**Background**

A university ocean-engineering group needs an autonomous underwater vehicle for search and survey in shallow water, and for its own manoeuvring experiments. It will be launched from a ship's deck, so it needs a wheeled cradle. One will be built a year at most. It is a middle-priced product: good bought parts are welcome, special tooling is not.

**Goals**

- Work to 50 m depth in sea water, with dry spaces sealed to IP68.
- Run 1.5 hours at 2 m/s on one charge.
- Turn on the spot, and change depth under way. Hovering isn't needed.
- Surface by itself after a leak, flat batteries or a computer fault, and be easy to find.
- Charge on deck without opening any dry space.
- Trim for the sea and for the group's freshwater tank.

**Constraints**

- The hull must match the form tested in the towing tank: 2,000 mm long, 1,000 wide and 600 high, every section an ellipse, tail edge 400 wide. Control surfaces and propulsion may stand outside it.
- On its cradle: at most 2.2 m long, 1.75 m wide and 1.0 m high. Vehicle at most 350 kg drained, 420 kg with cradle.
- Supply 48 V nominal, 1,300 W at full thrust.
- The crane lifts it with whatever water it still holds. Allow a snatch of twice that weight, and slings leaning 7.5 degrees.
- It carries the group's forward sonar (72 mm diameter), camera (64 mm) and four-beam Doppler log (150 mm diameter, 4.5 kg, beams 20 degrees off vertical), and PC/104 computer cards.
- The workshop has machine tools, sheet and plate cutting, welding, plastics forming, printing, woodworking and an electronics bench. Local firms cast, mould, coat, grind and heat-treat.

The designer's answer:

## What the sea and the crane ask

At 50 m the pressure is 1,025 × 9.81 × 50 = 0.5 MPa. At 2 m/s the dynamic pressure is 2,050 Pa. On 0.47 m² of frontal area with a drag coefficient of 0.2, that is about 190 N.

The given form encloses about 0.68 m³. If it floods, the crane lifts some 300 kg of vehicle and 390 kg of water: 6.8 kN. The centre lies near 1,090 mm from the tail. With a main eye at 852 mm and two side eyes at 1,700 mm, the main eye takes 609/848 of the load, or 4.9 kN. Doubled for a snatch, I design for 10 kN there and 2 kN on each side eye.

## A wet hull around dry tubes

| Choice | Taken | Alternative | Why it loses |
|---|---|---|---|
| Hull | flooded fairing, three round vessels | the hull itself as pressure vessel | the flat ellipse bends: p(a² − b²)/4 = 20 kN·mm per mm needs about 28 mm of aluminium at 150 MPa, some 330 kg of shell |
| Steering | two thrusters, 1,250 mm apart | one thruster and a rudder | a rudder gives no turn at rest |
| Depth | elevators | vertical thrusters | the main pair already takes most of the 1,300 W, and hovering isn't asked for |
| Thruster sealing | oil-filled, pressure-balanced pod | dry pod | its shaft seal would hold 5 bar |
| Elevator drive | self-locking worm | spur gearing and a brake | the brake is one more part to power and keep dry |
| Skin | sheet formed over a plug | glass laminate | needs a mould as well as a pattern for one hull |

The electronics vessel is 300 mm across with an 8 mm wall. The two battery vessels are 220 mm with 6 mm. As long tubes they buckle at 2E/(1 − ν²) × (t/D)³ = 3.2 and 3.4 MPa, over six times the load.  Cap floors are 20 mm thick: 1.24 × 0.5 × (120/20)² = 22 MPa on the larger, and perhaps 66 beside a port, against 240 at yield.

The tubes are too long to bore for seals. Each mouth is therefore a separate ring, finished first and bonded on. Sea pressure pushes its shoulder onto the tube.

## Frame and lifting path

Cross frames of 15 mm plate are tied by two side girders and two keel rails; two tail girders carry the sternmost. Two of the frames are saddles for the vessels, and a bow closes each from above. The main eye sits on a block in the plane of the aft bow, so a straight pull doesn't tip the bow. A spine to the fore bow takes the sling's lean. Four M8 screws hold each bow; an A4-70 M8 breaks at 36.6 mm² × 700 = 25.6 kN, against 2.5 kN on average and an estimated 5.7 in the worst.

The water hangs on the lower shell, so that has 38 of the 66 skin screws, 26 of them in the aft and nose frames. Each skin is fixed at one frame. Elsewhere a 7 mm shoulder in a 13 mm hole lets it swell 3 mm either way. The lower shell uses that up over 1,500 mm at some 28 °C of warming; sun on deck may give more, so it must be fixed nearer the middle.

## Thrust and turning

Each thruster must turn a 210 mm propeller at 1,000 rpm with 5 N·m, which is 524 W. A frameless 48 V motor of that rating drives it directly. The amplifier gives 12.5 A, or 600 W in, so both take 1,200 W and leave 100 W for the rest. I estimate 150 N of thrust each. One ahead and one astern then turn the hull with at most 150 × 1.25 = 188 N·m.

Two 7002 angular-contact bearings take the thrust both ways, and a 6000 floats at the front. A spring-loaded piston keeps the oil a little above the sea's pressure. The arm is a 40 × 3 mm tube. Its worst load is the 13 kg pod in a snatch: 255 N at 190 mm gives 48 N·m, or 16 MPa in bending. The pod's weight also lies some 200 mm aft of the arm and twists it, which adds under 10 MPa of shear.

## Elevators that hold without current

The two plates have 0.187 m². At 25 degrees they take about 2,050 × 0.187 = 380 N, 59 mm behind the hinge: 23 N·m. Faster water behind the ducts raises this to an estimated 30.

A 24:1 gearmotor and a 50-tooth worm wheel are rated 40 N·m and 16 degrees/s at the hinge; the wheel's own rating is 45. The worm's thrust is 40/0.0375 = 1.1 kN, or 1.2 at the drive's peak of 44 N·m, taken by a 7002 and a 7000 face to face. Its lead angle of 3.4 degrees locks it. If a plate is struck, a 3 mm pin shears at about 60 N·m, and a collar keeps the elevator in. The 60 exceeds the wheel's 45, so its maker must confirm the teeth for it, or the pin be thinner.

## Floating, sinking and coming back

Ten foam blocks leave the vehicle about 2.6 kg light in sea water (estimate). Lead discs in eight belly wells set the trim from below; fresh water takes 21 fewer. A 6.5 kg steel weight hangs from a holding magnet. If a leak, flat batteries or a lost heartbeat cuts the current, it falls and the lift trebles. A self-starting pinger marks the place.

## Pieces, materials and processes

| Pieces | Material | Process and what it asks |
|---|---|---|
| Lower shell, two decks, hatch cover | ASA, 4 mm | formed over one plug, since top and bottom match; drafted skirt; the cover is the piece cut out of the aft deck, with a 2 mm cutter |
| Fins | PVC | milled from plate |
| Frames, bows, girders | 6061-T6 | laser-cut profiles; pads milled, edges drilled |
| Keel rails, spine, vessel tubes | 6061-T6 | sawn stock; rails and spine drilled |
| End rings, caps | 6061-T6 | turned, or milled where too large for the lathe |
| Pod and gear housings | 6061-T6 | turned; gear case milled, worm seats in one set-up |
| Propellers | 6061-T6 | turned and milled; blades blended into the hub |
| Shafts, stocks, arms | 316 | turned; arms welded |
| Ducts, bushes | acetal | turned |
| Racks, trays, brackets | 5052 | laser and brake |
| Drop weight | S235, zinc-coated | turned |
| Cradle | plywood, pine | sawn, routed |

The forming plug is the only large tool to be made. Wet aluminium is anodised or painted, and zincs protect the frame, caps, pods and elevators.

Bought: motors, amplifiers, worm and wheel, bearings, seals, subsea connectors, batteries, sensors and castors.

## Batteries and cables

Twelve sealed lead-acid blocks of 12 V and 14 Ah hold 2.0 kWh. They are cheap and easy to ship, and their weight sits low. Each battery vessel has one 48 V string, which feeds its own side's thruster, and half of the 24 V supply.

Charging sockets and purge-air couplings lie under the aft opening. Thruster cables run through the arms, and every hole lets its plug pass.

## Assembly and service

1. Bolt up the frame, then fit the bench-built elevator drive and the thrusters.
2. Lay in the closed vessels, clamp them with the bows and plug in the cables, batteries last.
3. Fit foam, spine and lifting block, then skins, eyes, trim, hatch cover and fins.

A pod comes off with its plug. The hatch cover comes off with four screws, and the foam under it, with two more, lifts out to reach charger and tether. The screws hold in steel inserts, since threads cut in the printed ledges would soon wear.

## Check against the brief

| Target | Verdict |
|---|---|
| 50 m, IP68 | tubes and caps have margin by calculation; every vessel, pod and gear case to be pressure-tested |
| 1.5 h at 2 m/s | missed: 190 N × 2 m/s at an assumed 60% efficiency is 630 W, which takes 315/48 × 1.5 = 9.8 Ah of each 48 V string's 14 Ah; lead-acid gives little more than that, if as much, at this rate; lithium iron phosphate blocks of at least 14 Ah must replace it, with their own charger and fuses, and ballast for the weight saved, though they cost more and are harder to ship; the ballast's size and seat, the strings' protection and the charger are to be worked out |
| Turn on the spot, dive under way | provided; response to be tested |
| 48 V, 1,300 W | 48 V met, 4 × 12 V; the power isn't shown: 1,200 W and 94 W of listed loads leave 6 W for the converter's loss and the boards; the draw is to be measured and the amplifiers' limit set to suit |
| Hull form | overall sizes met to about 2 mm: 2,000 × 1,000 × 602 mm; tail edge 400 mm wide; sections elliptical to under 1 mm amidships, but a few millimetres fuller near the tail, to be compared with the tested lines; a cover closes the aft opening, 620 × 192 mm, where the foam alone would lie 5.5 mm under the skin's surface; missed where the lifting eyes and their rope, the switch knobs and the drop weight stand outside the form, and the group is asked whether they may stay there |
| Size on cradle | met: 2,000 × 1,580 × 900 mm of 2,200 × 1,750 × 1,000; four braked castors of 200 kg each carry it |
| Mass | about 300 kg, 370 with cradle, estimated; to be weighed |
| Lift and snatch | to be proof-loaded; all three eyes are swivel lifting points rated 1,500 kg for pull from any side; a plain M16 eye bolt of 700 kg would bear the steady 500 kg on the main eye, but the snatch of 1,020 kg would draw on its safety factor, and the side eyes, with 204 kg each, are pulled square to their studs, for which such eye bolts have no rating; they are of coated steel, to be looked over for rust before each lift |
| Surfacing and finding | missed after a full leak, the rest to be tested with each fault; 8.3 kg of lift carries about 8 litres of leaked water, so a vessel that floods fully would sink it; closed-cell blocks must fill the vessels' free space, and a heavier drop weight must make up for the water that can still enter, with sizes, cooling and mass to be worked out; finding is missed too: the pinger is heard only by hydrophone, so a light or radio beacon for the surface must be added |
| Sea and fresh water | to be trimmed in the tank |
| Charging closed | met: the sockets lie outside the vessels, under the hatch cover; the purge air and the hydrogen sensor serve only lead-acid blocks; charging is to be tested with the new batteries and their charger |
| Sensors and cards | all have seats; the 72 mm sonar and the 64 mm camera stand on 40 mm spacers, which bring their faces to the skin, in holes of 75 and 67 mm; straight on the nose frame they would lie some 40 mm behind it, holes of 50 mm would cover their rims, and much wider ones would spoil the tested form; their view is to be tested |
| Middle price | not costed; parts, hours and the forming plug are to be priced before release |

The weak spots are mine. One drive turns both elevators, so one fault loses depth control; the group is asked whether each must have its own. At full thrust and full angle their load may come close to 40 N·m; it must be measured, and the angle limited if need be. On deck a transit screw holds the drop weight, and someone must remove it before launch. A pull pin must replace it, drawn by a lanyard once the hull hangs over the water, with a switch that keeps the thrusters off until it is out. That is missed so far: the pin's seat and its hold in a snatch, the lanyard's way out and the switch's lead are to be worked out. The model that follows has neither this pin and switch, nor the new batteries, nor the vessels' filling and the heavier drop weight, nor the surface beacon, nor the lower shell's new fixing, and can't be released before they are in it.

design.py (build123d, millimetres) builds the pieces and their assembly, and ends with product, the parts list, where each made piece names the folder of its shop programs. Its other words: bodies: what moves as one, the first standing still; joins: how the copies of a body hold; joints: a tree, each at 0 in the pose drawn; couples: gears, screws, belts and cables; springs: their two ends; cables: drawn only; order: each copy with the way it comes from, and how far; show: about six seconds of the product at work; in_place: wound, tied or threaded where it sits; yearly: how many are made in a year; spec: the ratings, loads, sizes and flows of such a product; drives: what moves each axis; balances: it walks, flies, swims or balances. Part 1 of 5:

FILE: design.py
"""X is to starboard, y forward from the tail edge, z up from the hull's axis. The assembly stands AXIS_HEIGHT above the deck."""
import functools
import math
from collections import namedtuple

from build123d import *


# ---------------------------------------------------------------- sizes

SIDES = (-1, 1)  # port, starboard

# Hull: elliptical sections
LENGTH, HALF_BREADTH, HALF_HEIGHT = 2000, 500, 300
TAIL_HALF_BREADTH, TAPER_LENGTH, NOSE_RADIUS = 200, 850, 180
PROFILE_TERMS = (1820, -3990, 5340, -2570)
SKIN = 4
CORE_EDGE, INNER = 3, 6  # least radius of the plug; both faces of the skin are parallel to one core
OUTER = INNER + SKIN
SEAM, DECK_SEAM, DECK_SEAM_Y = 1, 2, 575
OPENING_WIDTH, OPENING_Y, OPENING_RADIUS = 620, (350, 542), 12
LEDGE_WIDTH, LEDGE_LAP, LEDGE_T, LEDGE_Y = 25, 20, 8, (OPENING_Y[0] - 6, OPENING_Y[1])  # the cover's seats at the ends of the opening
LID_SCREWS_AT, LID_INSERT, FIN_NOTCH = ((380, 39), (512, 46.5)), (7, 8), 8  # the cover's screws: station and angle; their inserts: diameter and length; the radius that clears the upper fin's nose
TAIL_POST_AT, TAIL_POST_D = (33, 69), 30  # station and angle of the screws that close the tail edge
SKIN_SCREW_HEAD, SKIN_SHOULDER, FIXED_HOLE, FLOAT_HOLE = (22, 2), (7, SKIN + 0.2), 7.5, 13  # each skin is fixed at one frame, and can swell 3 at the others
TETHER_PORT = (110, 55)  # station, angle
PLUG_D, POWER_PLUG_D = 22, 32  # each hole that a wet cable runs through lets its plug pass
TETHER_HOLE = PLUG_D + 3
DRAINS_Y, VENTS_Y = (650, 1200, 1490), (1000, 1200, 1600)

# Vertical fins: NACA 0012
FIN_TOP, FIN_BOTTOM, FIN_TIP_CHORD, FIN_SWEEP = 380, 310, 290, 20
FIN_THICKNESS, FIN_EDGE, FIN_ROOT_GAP = 0.12, 2.4, 0.3
SPAR_D, SPAR_COLLAR, SPAR_SEAT, SPAR_LENGTH, SPAR_GROOVE_Z, FIN_DOWEL_Y = 20, (36, 8), 140, 110, 218, 110

# Frame
PLATE, FRAME_CLEAR, PAD_WIDTH = 15, 6, 16
TAIL_Y, AFT_Y, SADDLES_Y, NOSE_Y = 250, 560, (852, 1432), 1750
PAD_ANGLES = {TAIL_Y: (52, 72), AFT_Y: (16, 45, 75), SADDLES_Y[0]: (15, 45, 75), SADDLES_Y[1]: (15, 45, 75), NOSE_Y: (21, 45, 75)}
BILGE_ANGLES, BEARER_ANGLES = (15, 33), (47, 55, 63, 76, 85)  # under the saddle frames: screws, and plain pads that bear on the cradle through the skin
BELLY_ANGLES = {**PAD_ANGLES, **dict.fromkeys(SADDLES_Y, BILGE_ANGLES),
                AFT_Y: (16, 30, 45, 58, 75, 85), NOSE_Y: (21, 33, 45, 55, 65, 75, 85)}  # the lower shell's screws carry the water in it when the hull is lifted
GIRDER_X, GIRDER_T, GIRDER_HEIGHT, GIRDER_BOLT_Z = 425, 10, 90, 25
TAIL_GIRDER_X, TAIL_GIRDER_HEIGHT, TAIL_BOLT_Z = 225, 76, 22
POST_X, POST_TOP, BOW_SCREWS_X, BOW_FOOT, BOW_TOE_X = 390, 85, (410, 430), 25, 442
KEEL_X, KEEL_Z, KEEL_LEG, KEEL_DEPTH, KEEL_WALL, KEEL_END = 140, -185, 60, 40, 5, 15
KEEL_LENGTH, KEEL_SCREW_X = SADDLES_Y[1] - AFT_Y + 2 * KEEL_END, 33
WEIGHT_SIZE, WEIGHT_Y, NOSE_WEIGHT_Z, WEIGHT_SCREW_Y = (50, 116, 70), 1310, -125, 40  # one on each keel rail and one on the nose frame: level, and 1% light in sea water
TRIM_DISC, TRIM_DISCS, TRIM_WELL, TRIM_WELLS_Y = (54, 15), 3, 60, (780, 948, 1106, 1178)  # changed from below; a well holds four, and fresh water takes 21 fewer in all
ANODES_Y, SWITCH_Y, SWITCH_BODY, SWITCH_THREAD = (1100, 1560), 790, 66, (25, 1.5)  # the knobs stand clear of the skin
SPINE_T, SPINE_Z, SPINE_SCREWS_Z = 20, (139, 219), (159, 199)  # it ties the crowns of the bows together, and takes the lean of the sling
BLOCK_WIDTH, BLOCK_LEG, BLOCK_HEAD_Z, BLOCK_REACH, BLOCK_ROOT_R = 60, 25, (228, 272), 19, 8.5  # its head holds the main eye in the plane of the aft bow
SIDE_EYE_Y, SIDE_EYE_Z, BOSS_LENGTH = 1700, 26, 47
ROD_X, ROD_Z, ROD_END_Y, ROD_HOLE = 120, 112, 1456, 10.5
Clip = namedtuple("Clip", "bore arm height")  # a P-clip: its loop lies so far from its screw and above its foot
CABLE_CLIP, SOCKET_CLIP, CLIP_T = Clip(6, 14, 5.5), Clip(20, 22, 12.5), 1.6
CLIP_Y, CLIP_Z = 310, 27.5  # the tether's strain relief
CHARGE_SOCKET_Y, TETHER_SOCKET_Y, AIR_SOCKET_Y, GIRDER_SLOT_Y = 425, 450, 510, (290, 410)  # under the opening
SOCKET_ENDS = (-45, 58)  # a moulded in-line socket, from its clip: where its lead enters, and where its plug ends

# Recovery: a weight that falls out of the belly when its magnet loses current, and a pinger
DROP_Y, DROP_WEIGHT, DROP_POCKET = 948, (135, 65), (66, 22)  # diameter, and height or depth
DROP_PORT, DROP_HAND_HOLE = 139.9, 160  # in the belly, the least that a hole saw of 140 leaves; in the cradle
MAGNET, HANGER_T, HANGER_BEND, HANGER_WIDTH, HANGER_Z, HANGER_SCREW = (63, 30), 6, 9, 80, (-232, -195), (25, -205)  # the screws: either side of the middle, height
Module = namedtuple("Module", "size span at")  # a bought box with two ears
PINGER = Module((100, 33, 36), 112, (-150, 0))

# Buoyancy foam: one block fills the opening, and lifts out of it
FOAM_CLEAR, FOAM_AFT, FOAM_MID = 5, (3, 92, 52), (6, 94, 74)  # slabs: count, thickness, height of the underside
FOAM_PLAY, FOAM_CORNER = 2, 11  # round the spine and the lifting block
HATCH_FOAM_Y, HATCH_FOAM_WIDTH, HATCH_FOAM_Z, HATCH_FOAM_CLEAR = (OPENING_Y[0] + 8, OPENING_Y[1] - 8), OPENING_WIDTH - 2 * LEDGE_WIDTH - 8, TAIL_GIRDER_HEIGHT / 2, 1.5
HATCH_SPACER, HATCH_WASHER_T, HATCH_WELL = 40, 1.6, 20

# Pressure vessels for 50 m
VESSEL_Y, VESSEL_Z, VESSEL_LENGTH, BATTERY_X = 775, -70, 730, 275
ELECTRONICS, BATTERY = (300, 8), (220, 6)  # outside diameter, wall
LINER, LINER_SQUEEZED = 3, 2.4  # rubber between tube and saddle
SEAT_DEPTH = 1  # a side, so that the discs ride in clear of the seat
# The tubes are too long to bore, so each mouth is a ring that is finished by itself and bonded on with epoxy; the sea presses its shoulder onto the tube's end
RING_SHOULDER, RING_SOCKET, RING_COLLAR, RING_COLLAR_Z, BOND_GAP = 40, 22, 5, 30, 0.3
END_RING = RING_SHOULDER + RING_SOCKET
CAP_FLANGE, CAP_SPIGOT, CAP_FLOOR, CAP_RIM, CAP_SCREW_Z = 10, 36, 20, 22, 10
CAP_GROOVES, CAP_GROOVE_WIDTH, CAP_GROOVE_DEPTH = (19, 27), 4.3, 2.9  # the cord is squeezed 18%
CAP_CORD, POD_CORD, CAN_CORD = 3.53, 2.5, 2  # of the O-rings
CAP_STEP, CAP_STEP_Z, SEAT_RAMP, MOUTH_CHAMFER = 0.8, 14, (14.5, 17.5), 0.7  # the mouth is wider than the seals, which pass its screw holes untouched
PORT_THREAD, CONNECTOR_LENGTH, POWER_THREAD, POWER_LENGTH = 12.7, 56, 19.05, 70  # 1/2-20 and 3/4-16 UNF, for subsea bulkhead connectors
POWER_PORTS = [(-side * x, z) for x, z in ((90, -38), (97, 16)) for side in SIDES]  # batteries, thrusters
AFT_PORTS = [(-side * x, z) for x, z in ((78, 62), (54, -88), (18, -102)) for side in SIDES]  # switches, potentiometer, tether, elevator motor, drop magnet
FORE_PORTS, PRESSURE_PORT, PURGE_PORT = [(-66, 62), (0, 88), (66, 62)], (0, 42), (70, -60)
BATTERY_PORT, CHARGE_PORT, AIR_PORT, VENT_PORT = (0, 56), (-50, 30), (50, 30), (0, 68)  # purge air enters aft, and leaves at the top of the fore cap
ANODE_PORT = (0, -40)
DISC_T, DISC_CLEAR, DISC_CHAMFER, DISC_DOWEL = 15, 0.7, 2, (10, 24)  # each shelf rides in on a disc, which a dowel in the fore cap picks up
RACK_WINDOWS, TRAY_WINDOWS = [(65, 190, 80, 35)], [(70, 70, 30, 12), (-82, 50, 20, 9)]  # height, width, depth, radius
SHELF_LENGTH = VESSEL_LENGTH - 2 * CAP_SPIGOT - DISC_T - 2
SHEET, BEND_RADIUS = 3, 3
RACK_SIZE, RACK_Z, RACK_FLANGE, RACK_TAB = (212, SHELF_LENGTH), -70, 20, (120, 30)
TRAY_SIZE, TRAY_Z, TRAY_FLANGE, TRAY_TAB = (163, SHELF_LENGTH), -63, 45, (110, 45)
TAB_SCREW_X, TAB_SCREW_HEIGHT = 40, 19
CELL_SIZE, CELL_COUNT, CELLS_Y = (151, 98, 98), 6, 16
TIE_SCREWS_Y, TIE_TRAVEL, TIE_SLOT = (CELLS_Y - 3.1, CELLS_Y + CELL_COUNT * CELL_SIZE[1] + 3.1), 8, 7.2  # the fore screw slides up to the last block
BAR_SECTION, BAR_END = (30, 10), 8
BAR_Z = TRAY_Z + CELL_SIZE[2] + LINER_SQUEEZED
AMPLIFIER = Module((110, 74, 25), 120, (2, 80))
BAR_MODULES = {"Charge diodes": Module((26, 25, 16), 38, (0, 55)), "Charge fuse": Module((36, 24, 20), 48, (0, 120)), "Battery fuse": Module((50, 28, 24), 62, (0, 190)),
               "Hydrogen sensor": Module((36, 24, 20), 48, (0, 300)), "Recombiner": Module((70, 28, 30), 82, (0, 460))}
MODULES = {"Contactor": Module((50, 45, 60), 62, (-52, 100)), "Fuse block": Module((56, 50, 35), 68, (52, 100)), "Supply diodes": Module((26, 25, 16), 38, (40, 225)),
           "DC converter": Module((100, 61, 16), 112, (0, 175)), "Inertial unit": Module((90, 80, 70), 102, (0, 535)), "Fore cap plug": Module((56, 24, 80), 68, (0, 605))}
Board = namedtuple("Board", "size holes at terminals", defaults=({},))
BOARDS = {"Watchdog board": Board((80, 80), (70, 70), (-42, 285), {"coil": (-22, -33), "probe": (-8, -33), "switch": (7, -33), "supply": (22, -33), "servo": (20, 33), "magnet": (3, 33), "computer": (-15, 34)}),
          "Servo board": Board((70, 70), (60, 60), (57, 285), {"supply": (-13, -28), "motor": (13, -28), "computer": (-13, 29), "pot": (13, 29)})}
BOARD_T, STANDOFF = 1.6, 10
CARD = Board((90.17, 95.89), ((5.08, 5.08), (85.09, 5.08), (8.89, 90.81), (82.55, 90.81)), (0, 420))  # PC/104, with its holes from one corner
CARDS, CARD_PITCH = ("Serial card", "Analogue and digital card", "Computer card"), 17

# Sensors
LOG_Y, LOG_D, LOG_Z, LOG_BOLT_CIRCLE, LOG_BEAM_ANGLE, LOG_BEAM_RADIUS = 1645, 150, (-205, -49), 100, 20, 44
BRACKET_T, BRACKET_WIDTH, BRACKET_REACH, BRACKET_LEG = 4, 110, 150, 65
SONAR_X, CAMERA_X, SENSOR_BOLT_CIRCLE = 0, 150, 50
SONAR_D, CAMERA_D, SENSOR_GAP, SENSOR_SPACER = 72, 64, 3, 40  # the spacers bring both faces to the skin

# Thrusters: z runs forward from the duct's rear rim
THRUSTER_X, THRUSTER_Y = 625, 205
DUCT_R, DUCT_BORE_R, DUCT_LENGTH = 126, 107, 160
PROPELLER_R, PROPELLER_PITCH, BLADES, BLADE_Z, HUB_R, HUB_Z = 105, 252, 4, 84, 28, (52, 116)
BLADE_CHORDS, BLADE_THICKNESSES, BLADE_CAMBER, BLADE_TAPER = (44, 74), (7.5, 3.6), 0.02, 0.35  # at hub and tip
BLADE_SECTIONS = [(27.6, 11.2), (28, 8.5), (28.8, 5.8), (30.2, 3.5), (32.2, 1.7), (34.8, 0.5), *[(r, 0) for r in (38, 42, 47, 53, *range(60, 110, 8))]]  # radius, and what the root's blend adds all round
SPIDER_Z, SPIDER_HUB_R, STRUTS, STRUT_WIDTH = (118, 138), 34, 4, 10
POD_R, POD_BORE_R, POD_NOSE_Z, POD_SPIGOT = 48, 40, 515, 24
TUBE_Z, HEAD_END_Z, CHAMBER_Z, CHAMBER_R = (188, 348), 485, 392, 28
SHAFT_Z, SHAFT_R, THRUST_Z, ROTOR_Z, STATOR_Z = (44, 334), 7.5, (194, 212), (230, 310), (222, 320)
FRONT_BEARING_Z, DRIVE_PIN_Z, RETAINER_T, POD_GROOVE = TUBE_Z[1] - POD_SPIGOT, 110.5, 5, 3.3
FRONT_FLOAT, FRONT_SLIDE = 1, 0.01  # the front bearing stands off the shaft's shoulder, and its journal (g6) slides in it
POD_STEP, POD_STEP_Z, POD_RAMP = 0.8, 12, (12.5, 15)  # the tube's mouths are wider than the seals
THRUST_WASHER_Z, ROTOR_BORE, ROTOR_PLAY = HUB_Z[1] - 2.5, 17, 0.04
RIM_Z, CROWN_Z, FOLD_Z, DIAPHRAGM_T, PISTON_R, PISTON_LENGTH, PISTON_STOP_Z = 481.5, 471.5, 488, 1, 23.5, 24, 505  # the compensator at half stroke
SPRING_Z, SPRING_D, SPRING_WIRE = (475.5, 508), 30, 2
POD_ANODE_Z, OIL_PORTS_Z, OIL_PORT_R, OIL_SPOT_FACE = 372, 395, 46, 14  # each pod is filled from below and bled on top
GALLERY_R, GALLERY_D, STATOR_GROOVE = 33, 7, (4, 2)  # the ways by which the air leaves the motor
Key = namedtuple("Key", "width length depth seat z")  # DIN 6885 A
ROTOR_KEY = Key(5, 40, 3, ROTOR_BORE, sum(ROTOR_Z) / 2)
ARM_Y, ARM_TUBE, ARM_FLANGE_T, ARM_BOLT_CIRCLE, POD_FLAT = 650, (40, 3), 6, 70, 42
ARM_BORE = ARM_TUBE[0] - 2 * ARM_TUBE[1]
POD_FLANGE, POD_FLANGE_BOLTS = (70, 54), (54, 30)
ARM_Z, ARM_LENGTH = ARM_Y - THRUSTER_Y, THRUSTER_X - POD_FLAT - GIRDER_X - GIRDER_T

# Elevators: z runs outward from the centre line along the stock
HINGE_Y, ELEVATOR_ANGLE, ELEVATOR_TRAVEL, HARD_STOP = 170, 14, 25, 30
ELEVATOR_TIP, ELEVATOR_T, ELEVATOR_NOSE, ELEVATOR_CHORD, ELEVATOR_ROOT = 790, 6, 15, 185, (296, 246)
CARRIER_R, CARRIER_Z, CARRIER_FLAT_Z, CLAMP_SCREWS_Z = 23, (269.5, 512), 330, (360, 421, 482)
STOCK_D, STOCK_Z, DRIVE_SHAFT_END, COUPLING_Z, COUPLING_FLOAT = 20, (94, 322), 92, (66, 126), 1
SHAFT_PIN_Z, SHEAR_PIN_Z, CARRIER_PIN_Z, HUB_PIN_Z = 78, 112, 296, -16
SHEAR_PIN_D = 3  # parts at 60 N m, four times an elevator's load
HOUSING_Z, HOUSING_R, HOUSING_FLANGE_T, HOUSING_BOLT_CIRCLE, BUSH_R, BUSH_LENGTH, BUSH_FLANGE = (146, 266), 19, 8, 54, 12.5, 20, 3
COLLAR_D, COLLAR_WIDTH, COLLAR_GROOVE = 32, 14, (6.4, 1)  # DIN 705 A; it keeps the elevator in when its pin has sheared
COLLAR_Z, BLADE_ANODE_AT = HOUSING_Z[0] - BUSH_FLANGE - 0.1 - COLLAR_WIDTH / 2, (-60, 350)

# Worm drive
MODULE, TEETH, WORM_PITCH_R, BACKLASH, PRESSURE_ANGLE, WHEEL_FACE, WORM_FACE = 1.5, 50, 12.5, 0.14, 20, 12, 30
WORM_LEAD, WHEEL_PITCH_R = math.pi * MODULE, TEETH * MODULE / 2
WORM_DROP = WHEEL_PITCH_R + WORM_PITCH_R
WORM_BORE, WORM_HUB, WORM_PIN_Z = 12, (20, 27), 21  # a hub: diameter, end
WHEEL_SEAT_D, WHEEL_HUB, WHEEL_COLLAR, STOP_HUB = 22, (36, 16), (26, 18.5), (66, -25)
WHEEL_KEY = Key(6, 20, 3.5, WHEEL_SEAT_D, 4.5)
CASE_HALF, CASE_BORE_R, CASE_FRONT = 40, 43, TAIL_Y - PLATE / 2 - HINGE_Y
CASE_OUTLINE = [(CASE_FRONT, -90), (CASE_FRONT, 58), (-35, 58), (-58, 35), (-58, -65), (-35, -90)]
COVER_FACE, COVER_FLANGE_T, COVER_BOLT_CIRCLE, SEALS_Z, STOP_RADIUS = 28, 8, 100, (48, 53), 26
WORM_BEARINGS_Z, MOTOR_PLATE_Z, CAN_R, CAN_END_Z, CAN_FLANGE_T, WORM_SCREW_Z = (-30, 45.5), (54.5, 60.5), 28, 220, 6, 39
WORM_END_PLAY = 0.1  # its angular-contact bearings stand face to face between case and motor plate; the shaft's shoulders are finished to suit them
POT_PORT, POT_T, CASE_LEAD_IN, MOTOR_LENGTH = (13, 26), 9, 1, 125

# Cradle
CRADLE_WIDTH, CRADLE_TOP, DECK_T, PLY, BOARD_WIDTH = 870, -325, 15, 25, 350
BEAM_WIDTH, BEAMS_Y, CASTOR_HEIGHT, CASTOR_X = 330, (555, 1445), 130, 360
CRADLE_SADDLES_Y = [SADDLES_Y[0] + (SADDLES_Y[1] - SADDLES_Y[0]) * k / 3 for k in range(-2, 5)]
PADDED, SADDLE_CLEAR, SADDLE_SCREW_X = {2: "C", 5: "F"}, 5, 330  # the two under the saddle frames carry the vehicle; the others guide it in
SADDLE_TOPS, LASHING_HOLE = [-150] + [-190] * 6, (335, -240, 16)
RAIL_SECTION, RAIL_Z, RAIL_Y = (22, 45), -247, (CRADLE_SADDLES_Y[0] + PLY / 2, 1750)
AXIS_HEIGHT = -CRADLE_TOP + DECK_T + 2 * PLY + CASTOR_HEIGHT
HAND_HOLES = ((TRIM_WELLS_Y[0], 110), (TRIM_WELLS_Y[1], 110), (sum(TRIM_WELLS_Y[2:]) / 2, 140))  # station, diameter: under the trim wells
STRAP_WIDTH, STRAP_T = 56, 3
STRAP_RUN = [(-90, 395, 92), (-72, 398, 95), (-55, 405, 72), (-38, 413, 28), (-22, 425, 0), (0, 465, 0), (22, 515, 0), (45, 625, 0), (66, 720, 0), (88, 765, 0)]  # angle, station, slack

# Standard sizes
PITCH = {3: 0.5, 4: 0.7, 5: 0.8, 6: 1, 8: 1.25, 10: 1.5, 12: 1.5, PORT_THREAD: 1.27, 16: 2, POWER_THREAD: 1.5875}
CLEARANCE = {3: 3.4, 4: 4.5, 5: 5.5, 6: 6.6, 8: 9, 10: 11, 16: 17}
CAP_HEAD = {3: (5.5, 2.5), 4: (7, 3), 5: (8.5, 4), 6: (10, 5), 8: (13, 6), 10: (16, 8), 16: (24, 14)}  # head, key
WASHERS, CLINCH_NUTS = {10: (10.5, 20, 2), 12: (13, 24, 2.5)}, {4: (5.4, 7.9, 2), 6: (8.7, 11, 4)}  # bore, outside, thickness; shank, body, height
LOCK_NUTS = {6: (10, 5.2, 7), 10: (16, 8.4, 11.4)}  # across flats, hexagon, height
BEARINGS = {"6000": (10, 26, 8), "7000": (10, 26, 8), "7002": (15, 32, 9), "6804": (20, 32, 7)}
GRIP = 0.005  # in radius: seats of pressed bearings are M7 and k5
PIN_GRIP, PIN_PLAY = 0.03, 0.07  # in diameter: a dowel's hole is reamed so much under where it is pressed, and over where it slides
SUNK = 0.3  # countersunk heads lie this far under the face
# Fits, threads and the seats of screws and anodes are masked from anodising and paint: fits keep their sizes, and the screws bond each piece to a zinc.

# ---------------------------------------------------------------- helpers

UP, DOWN, AHEAD, ASTERN = (0, 0, 1), (0, 0, -1), (0, 1, 0), (0, -1, 0)
BASE = (Align.CENTER, Align.CENTER, Align.MIN)
FORWARD = Location(Plane((0, 0, 0), (-1, 0, 0), AHEAD))  # z forward, y up
BACKWARD = Location(Plane.XZ)  # z aft, y up
FLIP = Rot(180, 0, 0)
Bore = namedtuple("Bore", "place d depth tap thread pitch sink reamed", defaults=(0, 0, 0, 0, False))


def spot(at, out):
    """A place on a face, with z pointing out of it."""
    return Location(Plane(at, z_dir=out))


def lift(z):
    return Pos(0, 0, z)


def direction(place, way=UP):
    return (place * Pos(way)).position - place.position


def circle(diameter, count, z, start=45):
    """Places on a bolt circle."""
    return [Rot(0, 0, start + 360 * k / count) * Pos(diameter / 2, 0, z) for k in range(count)]


def radial(radius, count, z, start=45):
    """Places round a cylinder, pointing outward."""
    return [place * Rot(0, 90, 0) for place in circle(2 * radius, count, z, start)]


def corners(width, height, z=0):
    return [Pos(i * width / 2, j * height / 2, z) for i in SIDES for j in SIDES]


def within(parents, places):
    return [parent * place for parent in parents for place in places]


def seen_from(parent, places):
    return [parent.inverse() * place for place in places]


def plain(places, d, depth, under=0, reamed=False):
    return [Bore(p * lift(-under), d, depth, reamed=reamed) for p in places]


def clear(places, size, depth):
    return plain(places, CLEARANCE[size], depth + 1)


def countersunk(places, size, depth, head=2.24):
    """Seats for screws whose heads' faces are at the places."""
    return [Bore(p * lift(SUNK), CLEARANCE[size], depth + 1, sink=head * size + 2 * SUNK) for p in places]


def tapped(places, size, thread, under=0, pitch=None, through=0):
    """Tapped holes that start so far under the places; through: the wall that they pass."""
    pitch = pitch or PITCH[size]
    thread = thread or through + 2.5 * pitch
    steps = 20 if size - pitch <= 13 else 4  # stock drills to the millimetre
    return [Bore(p * lift(-under), round((size - pitch) * steps) / steps, max(thread + 2.5 * pitch, through + 1), size, thread, pitch) for p in places]


def drill(bores, lofted=False):
    """Cuts the holes, with their threads, countersinks and drill points, from the part being built. Lofted faces are cut with spline tools."""
    tools = []
    for b in bores:
        r = b.d / 2
        mouth = [(b.sink / 2 + 1, 1), (r, r - b.sink / 2)] if b.sink else [(b.tap / 2, 1), (b.tap / 2, -b.thread), (r, -b.thread)] if b.tap else [(r, 1)]
        section = Face(Wire.make_polygon([(x, 0, z) for x, z in [(0, 1), *mouth, (r, -b.depth), (0, -b.depth - 0.6 * r)]]))
        tools.append(Solid.revolve(section, 360, Axis.Z).moved(b.place))
    add([tool.transform_geometry(Matrix()) for tool in tools] if lofted else tools, mode=Mode.SUBTRACT)


def drilled(shape, bores):
    with BuildPart() as part:
        add(shape)
        drill(bores)
    return part.part


def outline(points, plane=Plane.XZ):
    """A closed sketch through the points; a third number chamfers that corner, or rounds it if negative."""
    with BuildSketch() as sketch:
        Polygon(*[p[:2] for p in points], align=None)
        for x, y, size in (p for p in points if len(p) > 2):
            corner = sketch.vertices().sort_by_distance((x, y, 0))[0]
            chamfer(corner, size) if size > 0 else fillet(corner, -size)
    return plane * sketch.sketch


def groove(radius, floor, z, width):
    """The four corners of a groove, in rising z."""
    return [(radius, z), (floor, z), (floor, z + width), (radius, z + width)]


def sleeve(bore, outside, start, end, edge=0):
    mark = (edge,) if edge else ()
    return outline([(bore / 2, start), (outside / 2, start, *mark), (outside / 2, end, *mark), (bore / 2, end)])


def key_outline(key):
    """On the floor of its keyway, toward +y of the shaft."""
    with BuildSketch(Plane((0, key.seat / 2 - key.depth, key.z), UP, AHEAD)) as sketch:
        SlotOverall(key.length, key.width)
    return sketch.sketch


def keyed_bore(key):
    with BuildSketch() as sketch:
        Circle(key.seat / 2)
        Rectangle(key.width + 0.02, key.seat / 2 - key.depth + key.width + 0.3, align=(Align.CENTER, Align.MIN))
    return sketch.sketch


# ---------------------------------------------------------------- the hull's form

def core(y):
    """Half breadth and half height of the core at a station."""
    along = min(max((y - OUTER) / (LENGTH - 2 * OUTER), 0), 1)
    taper, nose = max(1 - along * LENGTH / TAPER_LENGTH, 0), max(along * LENGTH - LENGTH + NOSE_RADIUS, 0)
    breadth = HALF_BREADTH - (HALF_BREADTH - TAIL_HALF_BREADTH) * taper ** 2 * (1.4 - 0.4 * taper) - NOSE_RADIUS + math.sqrt(NOSE_RADIUS ** 2 - nose ** 2)
    height = along * math.sqrt(1 - along) * sum(term * along ** k for k, term in enumerate(PROFILE_TERMS))
    return breadth - OUTER, CORE_EDGE + height * (HALF_HEIGHT - OUTER - CORE_EDGE) / HALF_HEIGHT


def section_points(y, offset, turns):
    """Points (x, z) of the section at y through the face that lies so far outside the core."""
    first, last = max(y - offset, OUTER), min(y + offset, LENGTH - OUTER)
    near = [(*core(u), math.sqrt(max(offset ** 2 - (u - y) ** 2, 0))) for u in (first + (last - first) * k / 200 for k in range(201))]
    (breadth, height), points = core(y + offset * (1 - 2 * y / LENGTH)), []
    for turn in turns:
        c, s = math.cos(turn), math.sin(turn)
        way = Vector(height * c, breadth * s).normalized()
        wx, wz = way.X, way.Y
        a, b, r = max(near, key=lambda n: math.hypot(n[0] * wx, n[1] * wz) + n[2])
        share = r / math.hypot(b * c, a * s)
        points.append(((a + share * b) * c, (b + share * a) * s))
    return points


def half_axes(y, offset=INNER):
    side, crown = section_points(y, offset, (0, math.pi / 2))
    return side[0], crown[1]


def least_axes(start, end, clearance):
    return [min(pair) - clearance for pair in zip(half_axes(start), half_axes(end))]


def on_skin(y, angle, offset=OUTER):
    """The place on the skin at a station and an angle round the section, z along the normal."""
    c, s, u = math.cos(math.radians(angle)), math.sin(math.radians(angle)), y
    for _ in range(4):
        (a, b), (a1, b1) = core(u), core(u + 0.01)
        normal = Vector(b * c, -100 * ((a1 - a) * b * c * c + (b1 - b) * a * s * s), a * s).normalized()
        u = y - offset * normal.Y
    return Location(Plane(Vector(a * c, u, b * s) + normal * offset, Vector(-normal.Z, 0, normal.X), normal))


@functools.cache
def hull_body(offset):
    """The upper half of the hull out to that face, on a drafted skirt. The inner one is the forming plug."""
    turns = [math.pi / 2 * (0.04 * k / 18 + 0.96 * (k / 18) ** 3) for k in range(19)]
    turns += [math.pi - turn for turn in turns[-2::-1]]
    reach, wires = LENGTH / 2 - OUTER + offset - 0.05, []
    for share in (k / 80 for k in range(81)):
        y = LENGTH / 2 - reach * math.cos(math.pi * share - 0.25 * math.sin(2 * math.pi * share))
        points = [(x, y, z) for x, z in section_points(y, offset, turns)]
        foot = points[0][0] + 0.8
        wires.append(Wire([Edge.make_spline(points, parameters=turns), *Wire.make_polygon([points[-1], (-foot, y, -14), (foot, y, -14), points[0]], close=False).edges()]))
    return Solid.make_loft(wires)


def half_shell(start=-1, end=LENGTH + 1):
    """The upper skin between two stations."""
    kept = Solid.make_box(4 * HALF_BREADTH, end - start, 2 * HALF_HEIGHT, Plane((-2 * HALF_BREADTH, start, SEAM / 2)))
    return (hull_body(OUTER) & kept) - hull_body(INNER)


def under_deck(x, y):
    a, b = half_axes(y)
    return Vector(x, y, b * math.sqrt(1 - (x / a) ** 2))


def ledge_place(side):
    """Midway between the ledge's ends, with x along it and z toward the deck."""
    x, y = side * (OPENING_WIDTH + LEDGE_LAP - LEDGE_WIDTH) / 2, sum(LEDGE_Y) / 2
    aft, fore = (under_deck(x, end) for end in LEDGE_Y)
    return Location(Plane((aft + fore) / 2, fore - aft, (under_deck(x + 1, y) - under_deck(x - 1, y)).cross(fore - aft)))


def pads_at(y, angles):
    """Where the skin lies on a cross frame, on both sides. Each is set off so that its screw stays inside the plate."""
    return [on_skin(y + 6 * direction(on_skin(y, a)).Y, a, INNER) for angle in angles for a in (angle, 180 - angle)]


def pads(y, side=0):
    """Those with a screw: above (1), below (-1) or all round."""
    return pads_at(y, [up * angle for up in SIDES if side in (0, up) for angle in (BELLY_ANGLES if up < 0 else PAD_ANGLES)[y]])


def skin_screws(stations, side):
    return pad_faces([pad for y in stations for pad in pads(y, side)])


def pad_faces(places):
    """Flat pads touch the hollow skin with their ends."""
    return [place * lift(-0.22 if abs(place.position.Z) < 100 else -0.12) for place in places]


# ---------------------------------------------------------------- places

STATIONS = list(PAD_ANGLES)
GIRDER_FACE = GIRDER_X + GIRDER_T
ABEAM = {side: Location(Plane((0, 0, 0), AHEAD, (side, 0, 0))) for side in SIDES}  # z outboard, x forward
PODS = [Pos(side * THRUSTER_X, THRUSTER_Y, 0) * FORWARD * Rot(0, 0, 90 - 90 * side) for side in SIDES]  # x inboard
ARMS = [Pos(side * GIRDER_FACE, ARM_Y, 0) * ABEAM[side] for side in SIDES]
HINGE = Pos(0, HINGE_Y, 0)
TILTED = HINGE * Rot(-ELEVATOR_ANGLE, 0, 0)
FIXED_ENDS, STOCKS = ([hinge * Rot(0, 90 * side, 0) for side in SIDES] for hinge in (HINGE, TILTED))  # z outboard, y forward
CARRIERS = [STOCKS[0], STOCKS[1] * Rot(0, 0, 180)]  # x up
WORM_AXIS = Pos(0, 0, -WORM_DROP) * FORWARD
WORM = HINGE * WORM_AXIS
VESSELS = [Pos(x, VESSEL_Y, VESSEL_Z) for x in (0, -BATTERY_X, BATTERY_X)]
AFT_CAPS = [vessel * FORWARD for vessel in VESSELS]
FORE_CAPS = [vessel * Pos(0, VESSEL_LENGTH, 0) * BACKWARD for vessel in VESSELS]
RACK, *TRAYS = [vessel * Pos(0, CAP_SPIGOT, 0) for vessel in VESSELS]
FINS = [Location(), Rot(0, 180, 0)]
LEDGES = [ledge_place(side) for side in SIDES]
KEELS = [Pos(side * KEEL_X, (AFT_Y + SADDLES_Y[1]) / 2, KEEL_Z) * Rot(0, 0, 90 - 90 * side) * Rot(-90, 0, 0) for side in SIDES]
BLOCK, SPINE = Pos(0, SADDLES_Y[0], 0), Pos(0, sum(SADDLES_Y) / 2, 0)
BOSSES = [Pos(side * GIRDER_FACE, SIDE_EYE_Y, SIDE_EYE_Z) * ABEAM[side] for side in SIDES]
EYES = [BLOCK * lift(BLOCK_HEAD_Z[1]) * Rot(0, 0, 90), *within(BOSSES, [lift(BOSS_LENGTH) * Rot(0, 0, 90)])]
SWITCHES = [Pos(side * GIRDER_FACE, SWITCH_Y, 0) * ABEAM[side] for side in SIDES]
ANODES = [Pos(side * GIRDER_FACE, y, 0) * ABEAM[side] for side in SIDES for y in ANODES_Y]
TETHER_CLIP = Location(Plane((TAIL_GIRDER_X, CLIP_Y, CLIP_Z), DOWN, (-1, 0, 0)))
SOCKET_CLIPS = [*[Location(Plane((side * (TAIL_GIRDER_X + PLATE), CHARGE_SOCKET_Y, 0), DOWN, (side, 0, 0))) for side in SIDES], Location(Plane((TAIL_GIRDER_X, TETHER_SOCKET_Y, 0), UP, (-1, 0, 0)))]
*CHARGE_SOCKETS, TETHER_SOCKET = [Pos((clip * Pos(SOCKET_CLIP.arm, 0, SOCKET_CLIP.height)).position) * BACKWARD for clip in SOCKET_CLIPS]
AIR_SOCKETS = [spot((side * TAIL_GIRDER_X, AIR_SOCKET_Y, 0), (-side, 0, 0)) for side in SIDES]
HANGER = Pos(0, DROP_Y, 0)
DROP_MAGNET = HANGER * lift(HANGER_Z[0] - MAGNET[1])
DROP = DROP_MAGNET * lift(DROP_POCKET[1] - DROP_WEIGHT[1])
BEACON = Pos(PINGER.at[0], NOSE_Y + PLATE / 2, PINGER.at[1]) * FORWARD
TAIL_POST = on_skin(*TAIL_POST_AT).position
TAIL_POSTS = [turn * Pos(TAIL_POST.X, TAIL_POST.Y, 0) for turn in FINS]
TAIL_POST_SCREWS = {up: [on_skin(TAIL_POST_AT[0], up * a) for a in (TAIL_POST_AT[1], 180 - TAIL_POST_AT[1])] for up in SIDES}
LID_SCREWS = [on_skin(y, 90 - side * (90 - angle)) for side in SIDES for y, angle in LID_SCREWS_AT]
HATCH_SEATS = [Pos(side * (TAIL_GIRDER_X + PLATE / 2), sum(HATCH_FOAM_Y) / 2, HATCH_FOAM_Z) for side in SIDES]
SENSORS = [Pos(x, NOSE_Y + PLATE / 2, 0) * FORWARD for x in (SONAR_X, CAMERA_X)]
LOG = Pos(0, LOG_Y, LOG_Z[1])
BRACKET = Pos(0, NOSE_Y - PLATE / 2, LOG_Z[1])
CASTORS = [Pos(side * CASTOR_X, y, CASTOR_HEIGHT - AXIS_HEIGHT) for y in BEAMS_Y for side in SIDES]


def girder_screws(stations):
    return [spot((side * GIRDER_FACE, y, up * GIRDER_BOLT_Z), (side, 0, 0)) for side in SIDES for y in stations for up in SIDES]


def keel_screws(stations):
    return [spot((side * (KEEL_X + KEEL_SCREW_X), y, KEEL_Z - KEEL_WALL), DOWN) for side in SIDES for y in stations]


def bow_screws(y):
    return [Pos(side * x, y, POST_TOP + BOW_FOOT) for side in SIDES for x in BOW_SCREWS_X]


def cap_screws(vessel):
    return radial(vessel[0] / 2, 4, CAP_SCREW_Z)


def ports(points):
    return [spot((x, y, CAP_SPIGOT - CAP_FLOOR), DOWN) for x, y in points]


def tab_screws(floor):
    return [spot((side * TAB_SCREW_X, SHEET, floor + TAB_SCREW_HEIGHT), AHEAD) for side in SIDES]


def disc_screws(floor):
    return [spot((side * TAB_SCREW_X, SHELF_LENGTH - SHEET, floor + TAB_SCREW_HEIGHT), ASTERN) for side in SIDES]


def ears(module):
    return [Pos(side * module.span / 2, 0, 3) for side in SIDES]


KEEL_WEIGHTS = [Pos(side * (KEEL_X + KEEL_SCREW_X), WEIGHT_Y, KEEL_Z - KEEL_WALL) for side in SIDES]
NOSE_WEIGHT = Location(Plane((0, NOSE_Y + PLATE / 2, NOSE_WEIGHT_Z), UP, ASTERN))
WEIGHT_SCREWS = [Pos(0, side * WEIGHT_SCREW_Y, KEEL_WALL) for side in SIDES]
NOSE_WEIGHT_SCREWS = within([NOSE_WEIGHT * lift(PLATE - KEEL_WALL)], WEIGHT_SCREWS)
TRIM_SEATS = [Pos(side * (KEEL_X + KEEL_SCREW_X), y, KEEL_Z - KEEL_WALL) * FLIP for side in SIDES for y in TRIM_WELLS_Y]
TAIL_GIRDER_SCREWS = [spot((side * (TAIL_GIRDER_X + PLATE / 2), AFT_Y + PLATE / 2, up * TAIL_BOLT_Z), AHEAD) for side in SIDES for up in SIDES]
TAIL_FRAME_SCREWS = [spot((side * (TAIL_GIRDER_X + PLATE), TAIL_Y, up * TAIL_BOLT_Z), (side, 0, 0)) for side in SIDES for up in SIDES]
CASE_SCREWS = [spot((side * 30, TAIL_Y + PLATE / 2, z), AHEAD) for side in SIDES for z in (10, 44)]
BLOCK_SCREWS = [spot((0, SADDLES_Y[0] - PLATE / 2 - BLOCK_LEG, z), ASTERN) for z in SPINE_SCREWS_Z]
SPINE_SCREWS = [spot((0, SADDLES_Y[1] + PLATE / 2, z), AHEAD) for z in SPINE_SCREWS_Z]
HANGER_SCREWS = [spot((side * (KEEL_X - HANGER_T), DROP_Y + end * HANGER_SCREW[0], HANGER_SCREW[1]), (-side, 0, 0)) for side in SIDES for end in SIDES]
MAGNET_SCREW, PINGER_SCREWS = lift(HANGER_Z[0] + HANGER_T), within([BEACON], ears(PINGER))
SENSOR_SCREWS = [place * FLIP for place in circle(SENSOR_BOLT_CIRCLE, 3, -PLATE, 90)]
BRACKET_SCREWS = [spot((side * 35, -BRACKET_T, -40), ASTERN) for side in SIDES]
LOG_SCREWS = circle(LOG_BOLT_CIRCLE, 4, BRACKET_T)
LOG_BEAMS = [place * Rot(0, 180 - LOG_BEAM_ANGLE, 0) for place in circle(2 * LOG_BEAM_RADIUS, 4, LOG_Z[0] - LOG_Z[1] + 8)]
SPAR = Pos(0, TAIL_Y, SPAR_SEAT)
FIN_SCREW = spot((SPAR_D / 2 - 1.5 + 12, TAIL_Y, SPAR_GROOVE_Z), (1, 0, 0))
FIN_DOWEL = Pos(0, FIN_DOWEL_Y, round(half_axes(FIN_DOWEL_Y)[1]) - 4)
AMPLIFIERS = [Pos(0, z, CAP_SPIGOT) for z in AMPLIFIER.at]
ON_RACK = {name: Pos(*part.at, RACK_Z) for name, part in {**MODULES, **BOARDS, "Card": CARD}.items()}
MODULE_SCREWS = [ON_RACK[name] * ear for name, module in MODULES.items() for ear in ears(module)]
BOARD_POSTS = [ON_RACK[name] * hole for name, board in BOARDS.items() for hole in corners(*board.holes)]
CARD_HOLES = [Pos(x - CARD.size[0] / 2, y - CARD.size[1] / 2) for x, y in CARD.holes]
CARD_POSTS = within([ON_RACK["Card"]], CARD_HOLES)
TIE_SCREWS = [Pos(0, y, BAR_Z + BAR_SECTION[1]) for y in TIE_SCREWS_Y]
ON_BAR = {name: Pos(*module.at, BAR_Z + BAR_SECTION[1]) * Rot(0, 0, 90) for name, module in BAR_MODULES.items()}
BAR_SCREWS = [ON_BAR[name] * ear for name, module in BAR_MODULES.items() for ear in ears(module)]
MODULE_NUTS, TIE_NUTS = within(MODULE_SCREWS, [lift(-3 - SHEET) * FLIP]), [Pos(0, y, TRAY_Z - SHEET) * FLIP for y in TIE_SCREWS_Y]
CAP_ANODE, DISC = ports([ANODE_PORT]), Pos(0, SHELF_LENGTH, 0) * FORWARD
ARM_SCREWS = circle(ARM_BOLT_CIRCLE, 4, ARM_FLANGE_T)
POD_SCREWS = [place * FLIP for place in corners(*POD_FLANGE_BOLTS, ARM_LENGTH - ARM_FLANGE_T)]
TUBE_SCREWS = [radial(POD_R - SUNK, 4, z) for z in (TUBE_Z[0] + 8, TUBE_Z[1] - 8)]
DUCT_SCREWS = radial(DUCT_R - SUNK, STRUTS, sum(SPIDER_Z) / 2)
SPIDER_SCREWS = [place * FLIP for place in circle(46, 4, SPIDER_Z[0] + 6, 0)]
RETAINER_SCREWS = circle(46, 4, THRUST_Z[1] + RETAINER_T - SUNK, 0)
NOSE_SCREWS = circle(78, 4, HEAD_END_Z + 9)
POD_PORT, POD_ANODE = (spot((POD_FLAT, 0, z), (1, 0, 0)) for z in (ARM_Z, POD_ANODE_Z))
OIL_PORTS = [spot((0, side * OIL_PORT_R, OIL_PORTS_Z), (0, side, 0)) for side in SIDES]
OIL_PLUGS, OIL_VALVES = ([pod * port for pod, port in zip(PODS, OIL_PORTS[::order])] for order in (1, -1))
BLADE_ANODES = [spot((side * ELEVATOR_T / 2, *BLADE_ANODE_AT), (side, 0, 0)) for side in SIDES]  # under the port and the starboard blade
COLLAR_SCREW = spot((STOCK_D / 2 - COLLAR_GROOVE[1] + 8, 0, COLLAR_Z), (1, 0, 0))
SPINNER_SCREW = lift(SHAFT_Z[0] - 14) * FLIP
COVER_SCREWS = circle(COVER_BOLT_CIRCLE, 4, CASE_HALF + COVER_FLANGE_T)
POT_SCREWS = [place * FLIP for place in circle(54, 2, COVER_FACE - 3, 0)]
CAN_SCREWS = circle(68, 4, CASE_FRONT + CAN_FLANGE_T)
MOTOR_SCREWS = [place * FLIP for place in circle(35, 4, MOTOR_PLATE_Z[0] + SUNK)]
PLATE_DOWEL = Pos(23, 0, MOTOR_PLATE_Z[1])
WORM_SCREW = spot((0, 8, WORM_SCREW_Z), (0, 1, 0))
CASE_PORT = spot((POT_PORT[0], CASE_FRONT, POT_PORT[1]), AHEAD)
HOUSING_SCREWS = [place * FLIP for place in circle(HOUSING_BOLT_CIRCLE, 3, TAIL_GIRDER_X - HOUSING_FLANGE_T, 90)]
CLAMP_SCREWS = [spot((CARRIER_R - 8, 0, z), (1, 0, 0)) for z in CLAMP_SCREWS_Z]
SADDLE_SCREWS = [spot((side * SADDLE_SCREW_X, y, CRADLE_TOP - DECK_T - PLY + SUNK), DOWN) for side in SIDES for y in CRADLE_SADDLES_Y]
CASTOR_SCREWS = [place * FLIP for place in corners(66, 76, SUNK - 4)]


def cross_hole(z, radius, d):
    return plain([spot((radius, 0, z), (1, 0, 0))], d, 2 * radius + 1, reamed=True)


def cross_pin(z, length):
    return spot((-length / 2, 0, z), (1, 0, 0))


def crossed(bores):
    return [b._replace(place=Rot(0, 0, 90) * b.place) for b in bores]


# ---------------------------------------------------------------- skin and fins

def side_ports(y, d, z=0):
    return plain([spot((side * (half_axes(y, OUTER)[0] + 16), y, z), (side, 0, 0)) for side in SIDES], d, 48)


def fin_ports(up):
    return [Bore(spot((0, y, up * (half_axes(y, OUTER)[1] + 6)), (0, 0, up)), d, 22) for y, d in ((TAIL_Y, SPAR_D + 2), (FIN_DOWEL_Y, 8.5))]


def skin_holes(stations, side):
    """The first station locates the skin."""
    return [hole for y in stations for hole in plain(skin_screws([y], side), FIXED_HOLE if y == stations[0] else FLOAT_HOLE, SKIN + 3, -SKIN)]


STOCK_PORTS = side_ports(HINGE_Y, 2 * CARRIER_R + 4)
FORE_SEAM_PORTS = side_ports(ARM_Y, ARM_TUBE[0] + 8) + side_ports(SWITCH_Y, 40) + [Bore(spot((x, LENGTH + 1, 0), AHEAD), d + SENSOR_GAP, 22) for x, d in ((SONAR_X, SONAR_D), (CAMERA_X, CAMERA_D))]
LOWER_SHELL_BORES = (skin_holes(STATIONS, -1) + clear(TAIL_POST_SCREWS[-1], 5, SKIN + 1) + fin_ports(-1) + STOCK_PORTS + FORE_SEAM_PORTS + plain(TRIM_SEATS, TRIM_WELL, 40, -105)
                     + plain([on_skin(y, -90) for y in DRAINS_Y], 20, SKIN + 2) + plain(within([LOG], LOG_BEAMS), 50, 75, -90) + plain([DROP * FLIP], DROP_PORT, DROP_WEIGHT[1] / 2))
FORE_DECK_BORES = (skin_holes(STATIONS[2:], 1) + FORE_SEAM_PORTS + side_ports(SIDE_EYE_Y, 39, SIDE_EYE_Z)
                   + plain([on_skin(y, 90) for y in VENTS_Y], 8, SKIN + 2) + plain(EYES[:1], 37, 18, -20))
AFT_DECK_BORES = skin_holes(STATIONS[:2], 1) + clear(TAIL_POST_SCREWS[1], 5, SKIN + 1) + fin_ports(1) + STOCK_PORTS + plain([on_skin(*TETHER_PORT)], TETHER_HOLE, SKIN + 4)
LID_BORES, LEDGE_BORES = clear(LID_SCREWS, 5, SKIN + 1), plain(seen_from(LEDGES[1], LID_SCREWS[2:]), LID_INSERT[0], 20, SKIN)


def opening(gap=0):
    with BuildSketch() as sketch:
        with Locations((0, sum(OPENING_Y) / 2)):
            RectangleRounded(OPENING_WIDTH - 2 * gap, OPENING_Y[1] - OPENING_Y[0] - 2 * gap, OPENING_RADIUS - gap)
    return sketch.sketch


def make_lower_shell():
    with BuildPart() as part:
        add(half_shell().rotate(Axis.Y, 180))
        drill(LOWER_SHELL_BORES, lofted=True)
    return part.part


def make_fore_deck():
    with BuildPart() as part:
        add(half_shell(start=DECK_SEAM_Y + DECK_SEAM / 2))
        drill(FORE_DECK_BORES, lofted=True)
    return part.part


def make_aft_deck():
    with BuildPart() as part:
        add(half_shell(end=DECK_SEAM_Y - DECK_SEAM / 2))
        extrude(opening(), HALF_HEIGHT, mode=Mode.SUBTRACT)
        drill(AFT_DECK_BORES, lofted=True)
    return part.part


def make_hatch_cover():
    """It is the piece cut out of the aft deck, and lies on the ledges. Its notch clears the upper fin's nose."""
    with BuildPart() as part:
        add(half_shell(end=DECK_SEAM_Y - DECK_SEAM / 2))
        extrude(opening(DECK_SEAM), HALF_HEIGHT, mode=Mode.INTERSECT)
        with Locations((0, OPENING_Y[0], 0)):
            Cylinder(FIN_NOTCH, HALF_HEIGHT, align=BASE, mode=Mode.SUBTRACT)
        drill(LID_BORES, lofted=True)
    return part.part


def make_starboard_ledge():
    """It is bonded under the deck's edge."""
    with BuildPart() as part:
        with Locations(lift(-LEDGE_T)):
            Box((LEDGE_Y[1] - LEDGE_Y[0]) / direction(LEDGES[1], (1, 0, 0)).Y, LEDGE_WIDTH + LEDGE_LAP, 4 * LEDGE_T, align=BASE)
        add(hull_body(INNER).moved(LEDGES[1].inverse()), mode=Mode.INTERSECT)
        drill(LEDGE_BORES, lofted=True)
    return part.part


def make_port_ledge():
    with BuildPart() as part:
        add(mirror(make_starboard_ledge(), Plane.XZ, mode=Mode.PRIVATE))
    return part.part


TAIL_POST_ENDS = seen_from(TAIL_POSTS[0], [TAIL_POST_SCREWS[up][0] * lift(-SKIN - 0.2) for up in SIDES])
TAIL_POST_BORES = tapped(TAIL_POST_ENDS, 5, 13.5)


def make_tail_post():
    """It stands between deck and lower shell, with its ends sloped to them."""
    with BuildPart() as part:
        Cylinder(TAIL_POST_D / 2, 4 * TAIL_POST.Z)
        for end in TAIL_POST_ENDS:
            split(bisect_by=Plane(end), keep=Keep.BOTTOM)
        drill(TAIL_POST_BORES)
    return part.part


def fin_point(turn, z):
    """On the fin's starboard face at a height: turn runs from 0 at the leading edge to 1 at the trailing edge."""
    chord, share = FIN_TIP_CHORD + (FIN_TOP - z) * math.tan(math.radians(FIN_SWEEP)), turn * abs(turn)
    naca = 0.2969 * turn - 0.126 * share - 0.3516 * share ** 2 + 0.2843 * share ** 3 - 0.1036 * share ** 4
    return Vector(5 * FIN_THICKNESS * chord * naca + FIN_EDGE / 2 * share, chord * (1 - share), z)


def fin_section(z):
    side = [fin_point(k / 16, z) for k in range(17)]
    points = [Vector(-p.X, p.Y, z) for p in side[:0:-1]] + side
    return Face(Wire([Edge.make_spline(points, parameters=list(range(33))), Edge.make_line(points[-1], points[0])]))


def fin_root():
    """The hull's crown, which the fin stands on: (y, z)."""
    return [(y, half_axes(y, OUTER)[1] + FIN_ROOT_GAP) for y in (OUTER, 25, 50, 90, 140, 200, 260, 320, 380, 440)]

FIN_BORES = ([Bore(spot((0, TAIL_Y, SPAR_SEAT + 18), DOWN), SPAR_D, SPAR_LENGTH - 14), Bore(FIN_DOWEL * FLIP, 8 - PIN_GRIP, 32, reamed=True)]
             + tapped([FIN_SCREW], 5, 16, -2))


def fin_blank(reach):
    root = fin_root()
    with BuildPart() as part:
        loft([fin_section(0), fin_section(reach)], ruled=True)
        with BuildSketch(Plane.YZ):
            with BuildLine():
                Spline(*root)
                Polyline(root[-1], (root[-1][0], -1), (-1, -1), (-1, root[0][1]), root[0])
            make_face()
        extrude(amount=40, both=True, mode=Mode.SUBTRACT)
    return part.part


def make_upper_fin():
    return drilled(fin_blank(FIN_TOP), FIN_BORES)


def make_lower_fin():
    return drilled(fin_blank(FIN_BOTTOM), FIN_BORES)


SPAR_BORES = plain([spot((SPAR_D / 2, 0, SPAR_LENGTH - 12), (1, 0, 0))], 5, SPAR_D + 1)  # for a tommy bar
SPAR_THREAD = (10, -18, -3)


def make_fin_spar():
    r, collar = SPAR_D / 2 - 0.05, SPAR_COLLAR[0] / 2
    with BuildPart() as part:
        revolve(outline([(0, SPAR_THREAD[1]), (5, SPAR_THREAD[1], 1), (5, SPAR_THREAD[2]), (4, SPAR_THREAD[2]), (4, 0), (collar, 0), (collar, SPAR_COLLAR[1], 2), (r, SPAR_COLLAR[1], -1),
                         *groove(r, SPAR_D / 2 - 1.5, SPAR_GROOVE_Z - SPAR_SEAT - 2.6, 5.2), (r, SPAR_LENGTH, 1), (0, SPAR_LENGTH)]), Axis.Z)
        drill(SPAR_BORES)
    return part.part


# ---------------------------------------------------------------- frame

def frame_plate(y, places, keep, windows, circles):
    """A cross frame's outline (x, z): the hull's section inside keep, less its windows, with a pad under each skin screw."""
    with BuildSketch() as sketch:
        Ellipse(*least_axes(y - PLATE / 2, y + PLATE / 2, FRAME_CLEAR))
        Polygon(*keep, *[(-x, z) for x, z in keep[::-1]], align=None, mode=Mode.INTERSECT)
        for place in places:
            at, out = place.position, direction(place)
            with Locations(Location((at.X, at.Z), math.degrees(math.atan2(out.Z, out.X))) * Pos(1 + PLATE * abs(out.Y), 0)):
                Rectangle(26, PAD_WIDTH, align=(Align.MAX, Align.CENTER))
        for x, z, width, height, radius in windows:
            with Locations(*{(x, z), (-x, z)}):
                RectangleRounded(width, height, radius, mode=Mode.SUBTRACT)
        for x, z, d in circles:
            with Locations((x, z)):
                Circle(d / 2, mode=Mode.SUBTRACT)
    return sketch.sketch


Frame = namedtuple("Frame", "y pads keep windows circles bores")
FAR = 600
GIRDER_NOTCH = [(FAR, -GIRDER_HEIGHT / 2 - 0.3), (GIRDER_X, -GIRDER_HEIGHT / 2 - 0.3), (GIRDER_X, GIRDER_HEIGHT / 2 + 0.3), (FAR, GIRDER_HEIGHT / 2 + 0.3)]
KEEL_NOTCH = [(KEEL_X - 1, -FAR), (KEEL_X - 1, KEEL_Z), (KEEL_X + KEEL_LEG + 1, KEEL_Z), (KEEL_X + KEEL_LEG + 1, -FAR), (FAR, -FAR)]
SADDLE_BORES = [(x, VESSEL_Z, vessel[0] + 2 * LINER_SQUEEZED) for x, vessel in ((0, ELECTRONICS), (-BATTERY_X, BATTERY), (BATTERY_X, BATTERY))]


def framed(y, places, keep, windows, circles, bores, bearers=()):
    station = Pos(0, y, 0)
    faces = pad_faces(places)
    return Frame(y, seen_from(station, faces + pad_faces(bearers)), keep, windows, circles, [b._replace(place=station.inverse() * b.place) for b in bores + tapped(faces, 5, 14)])
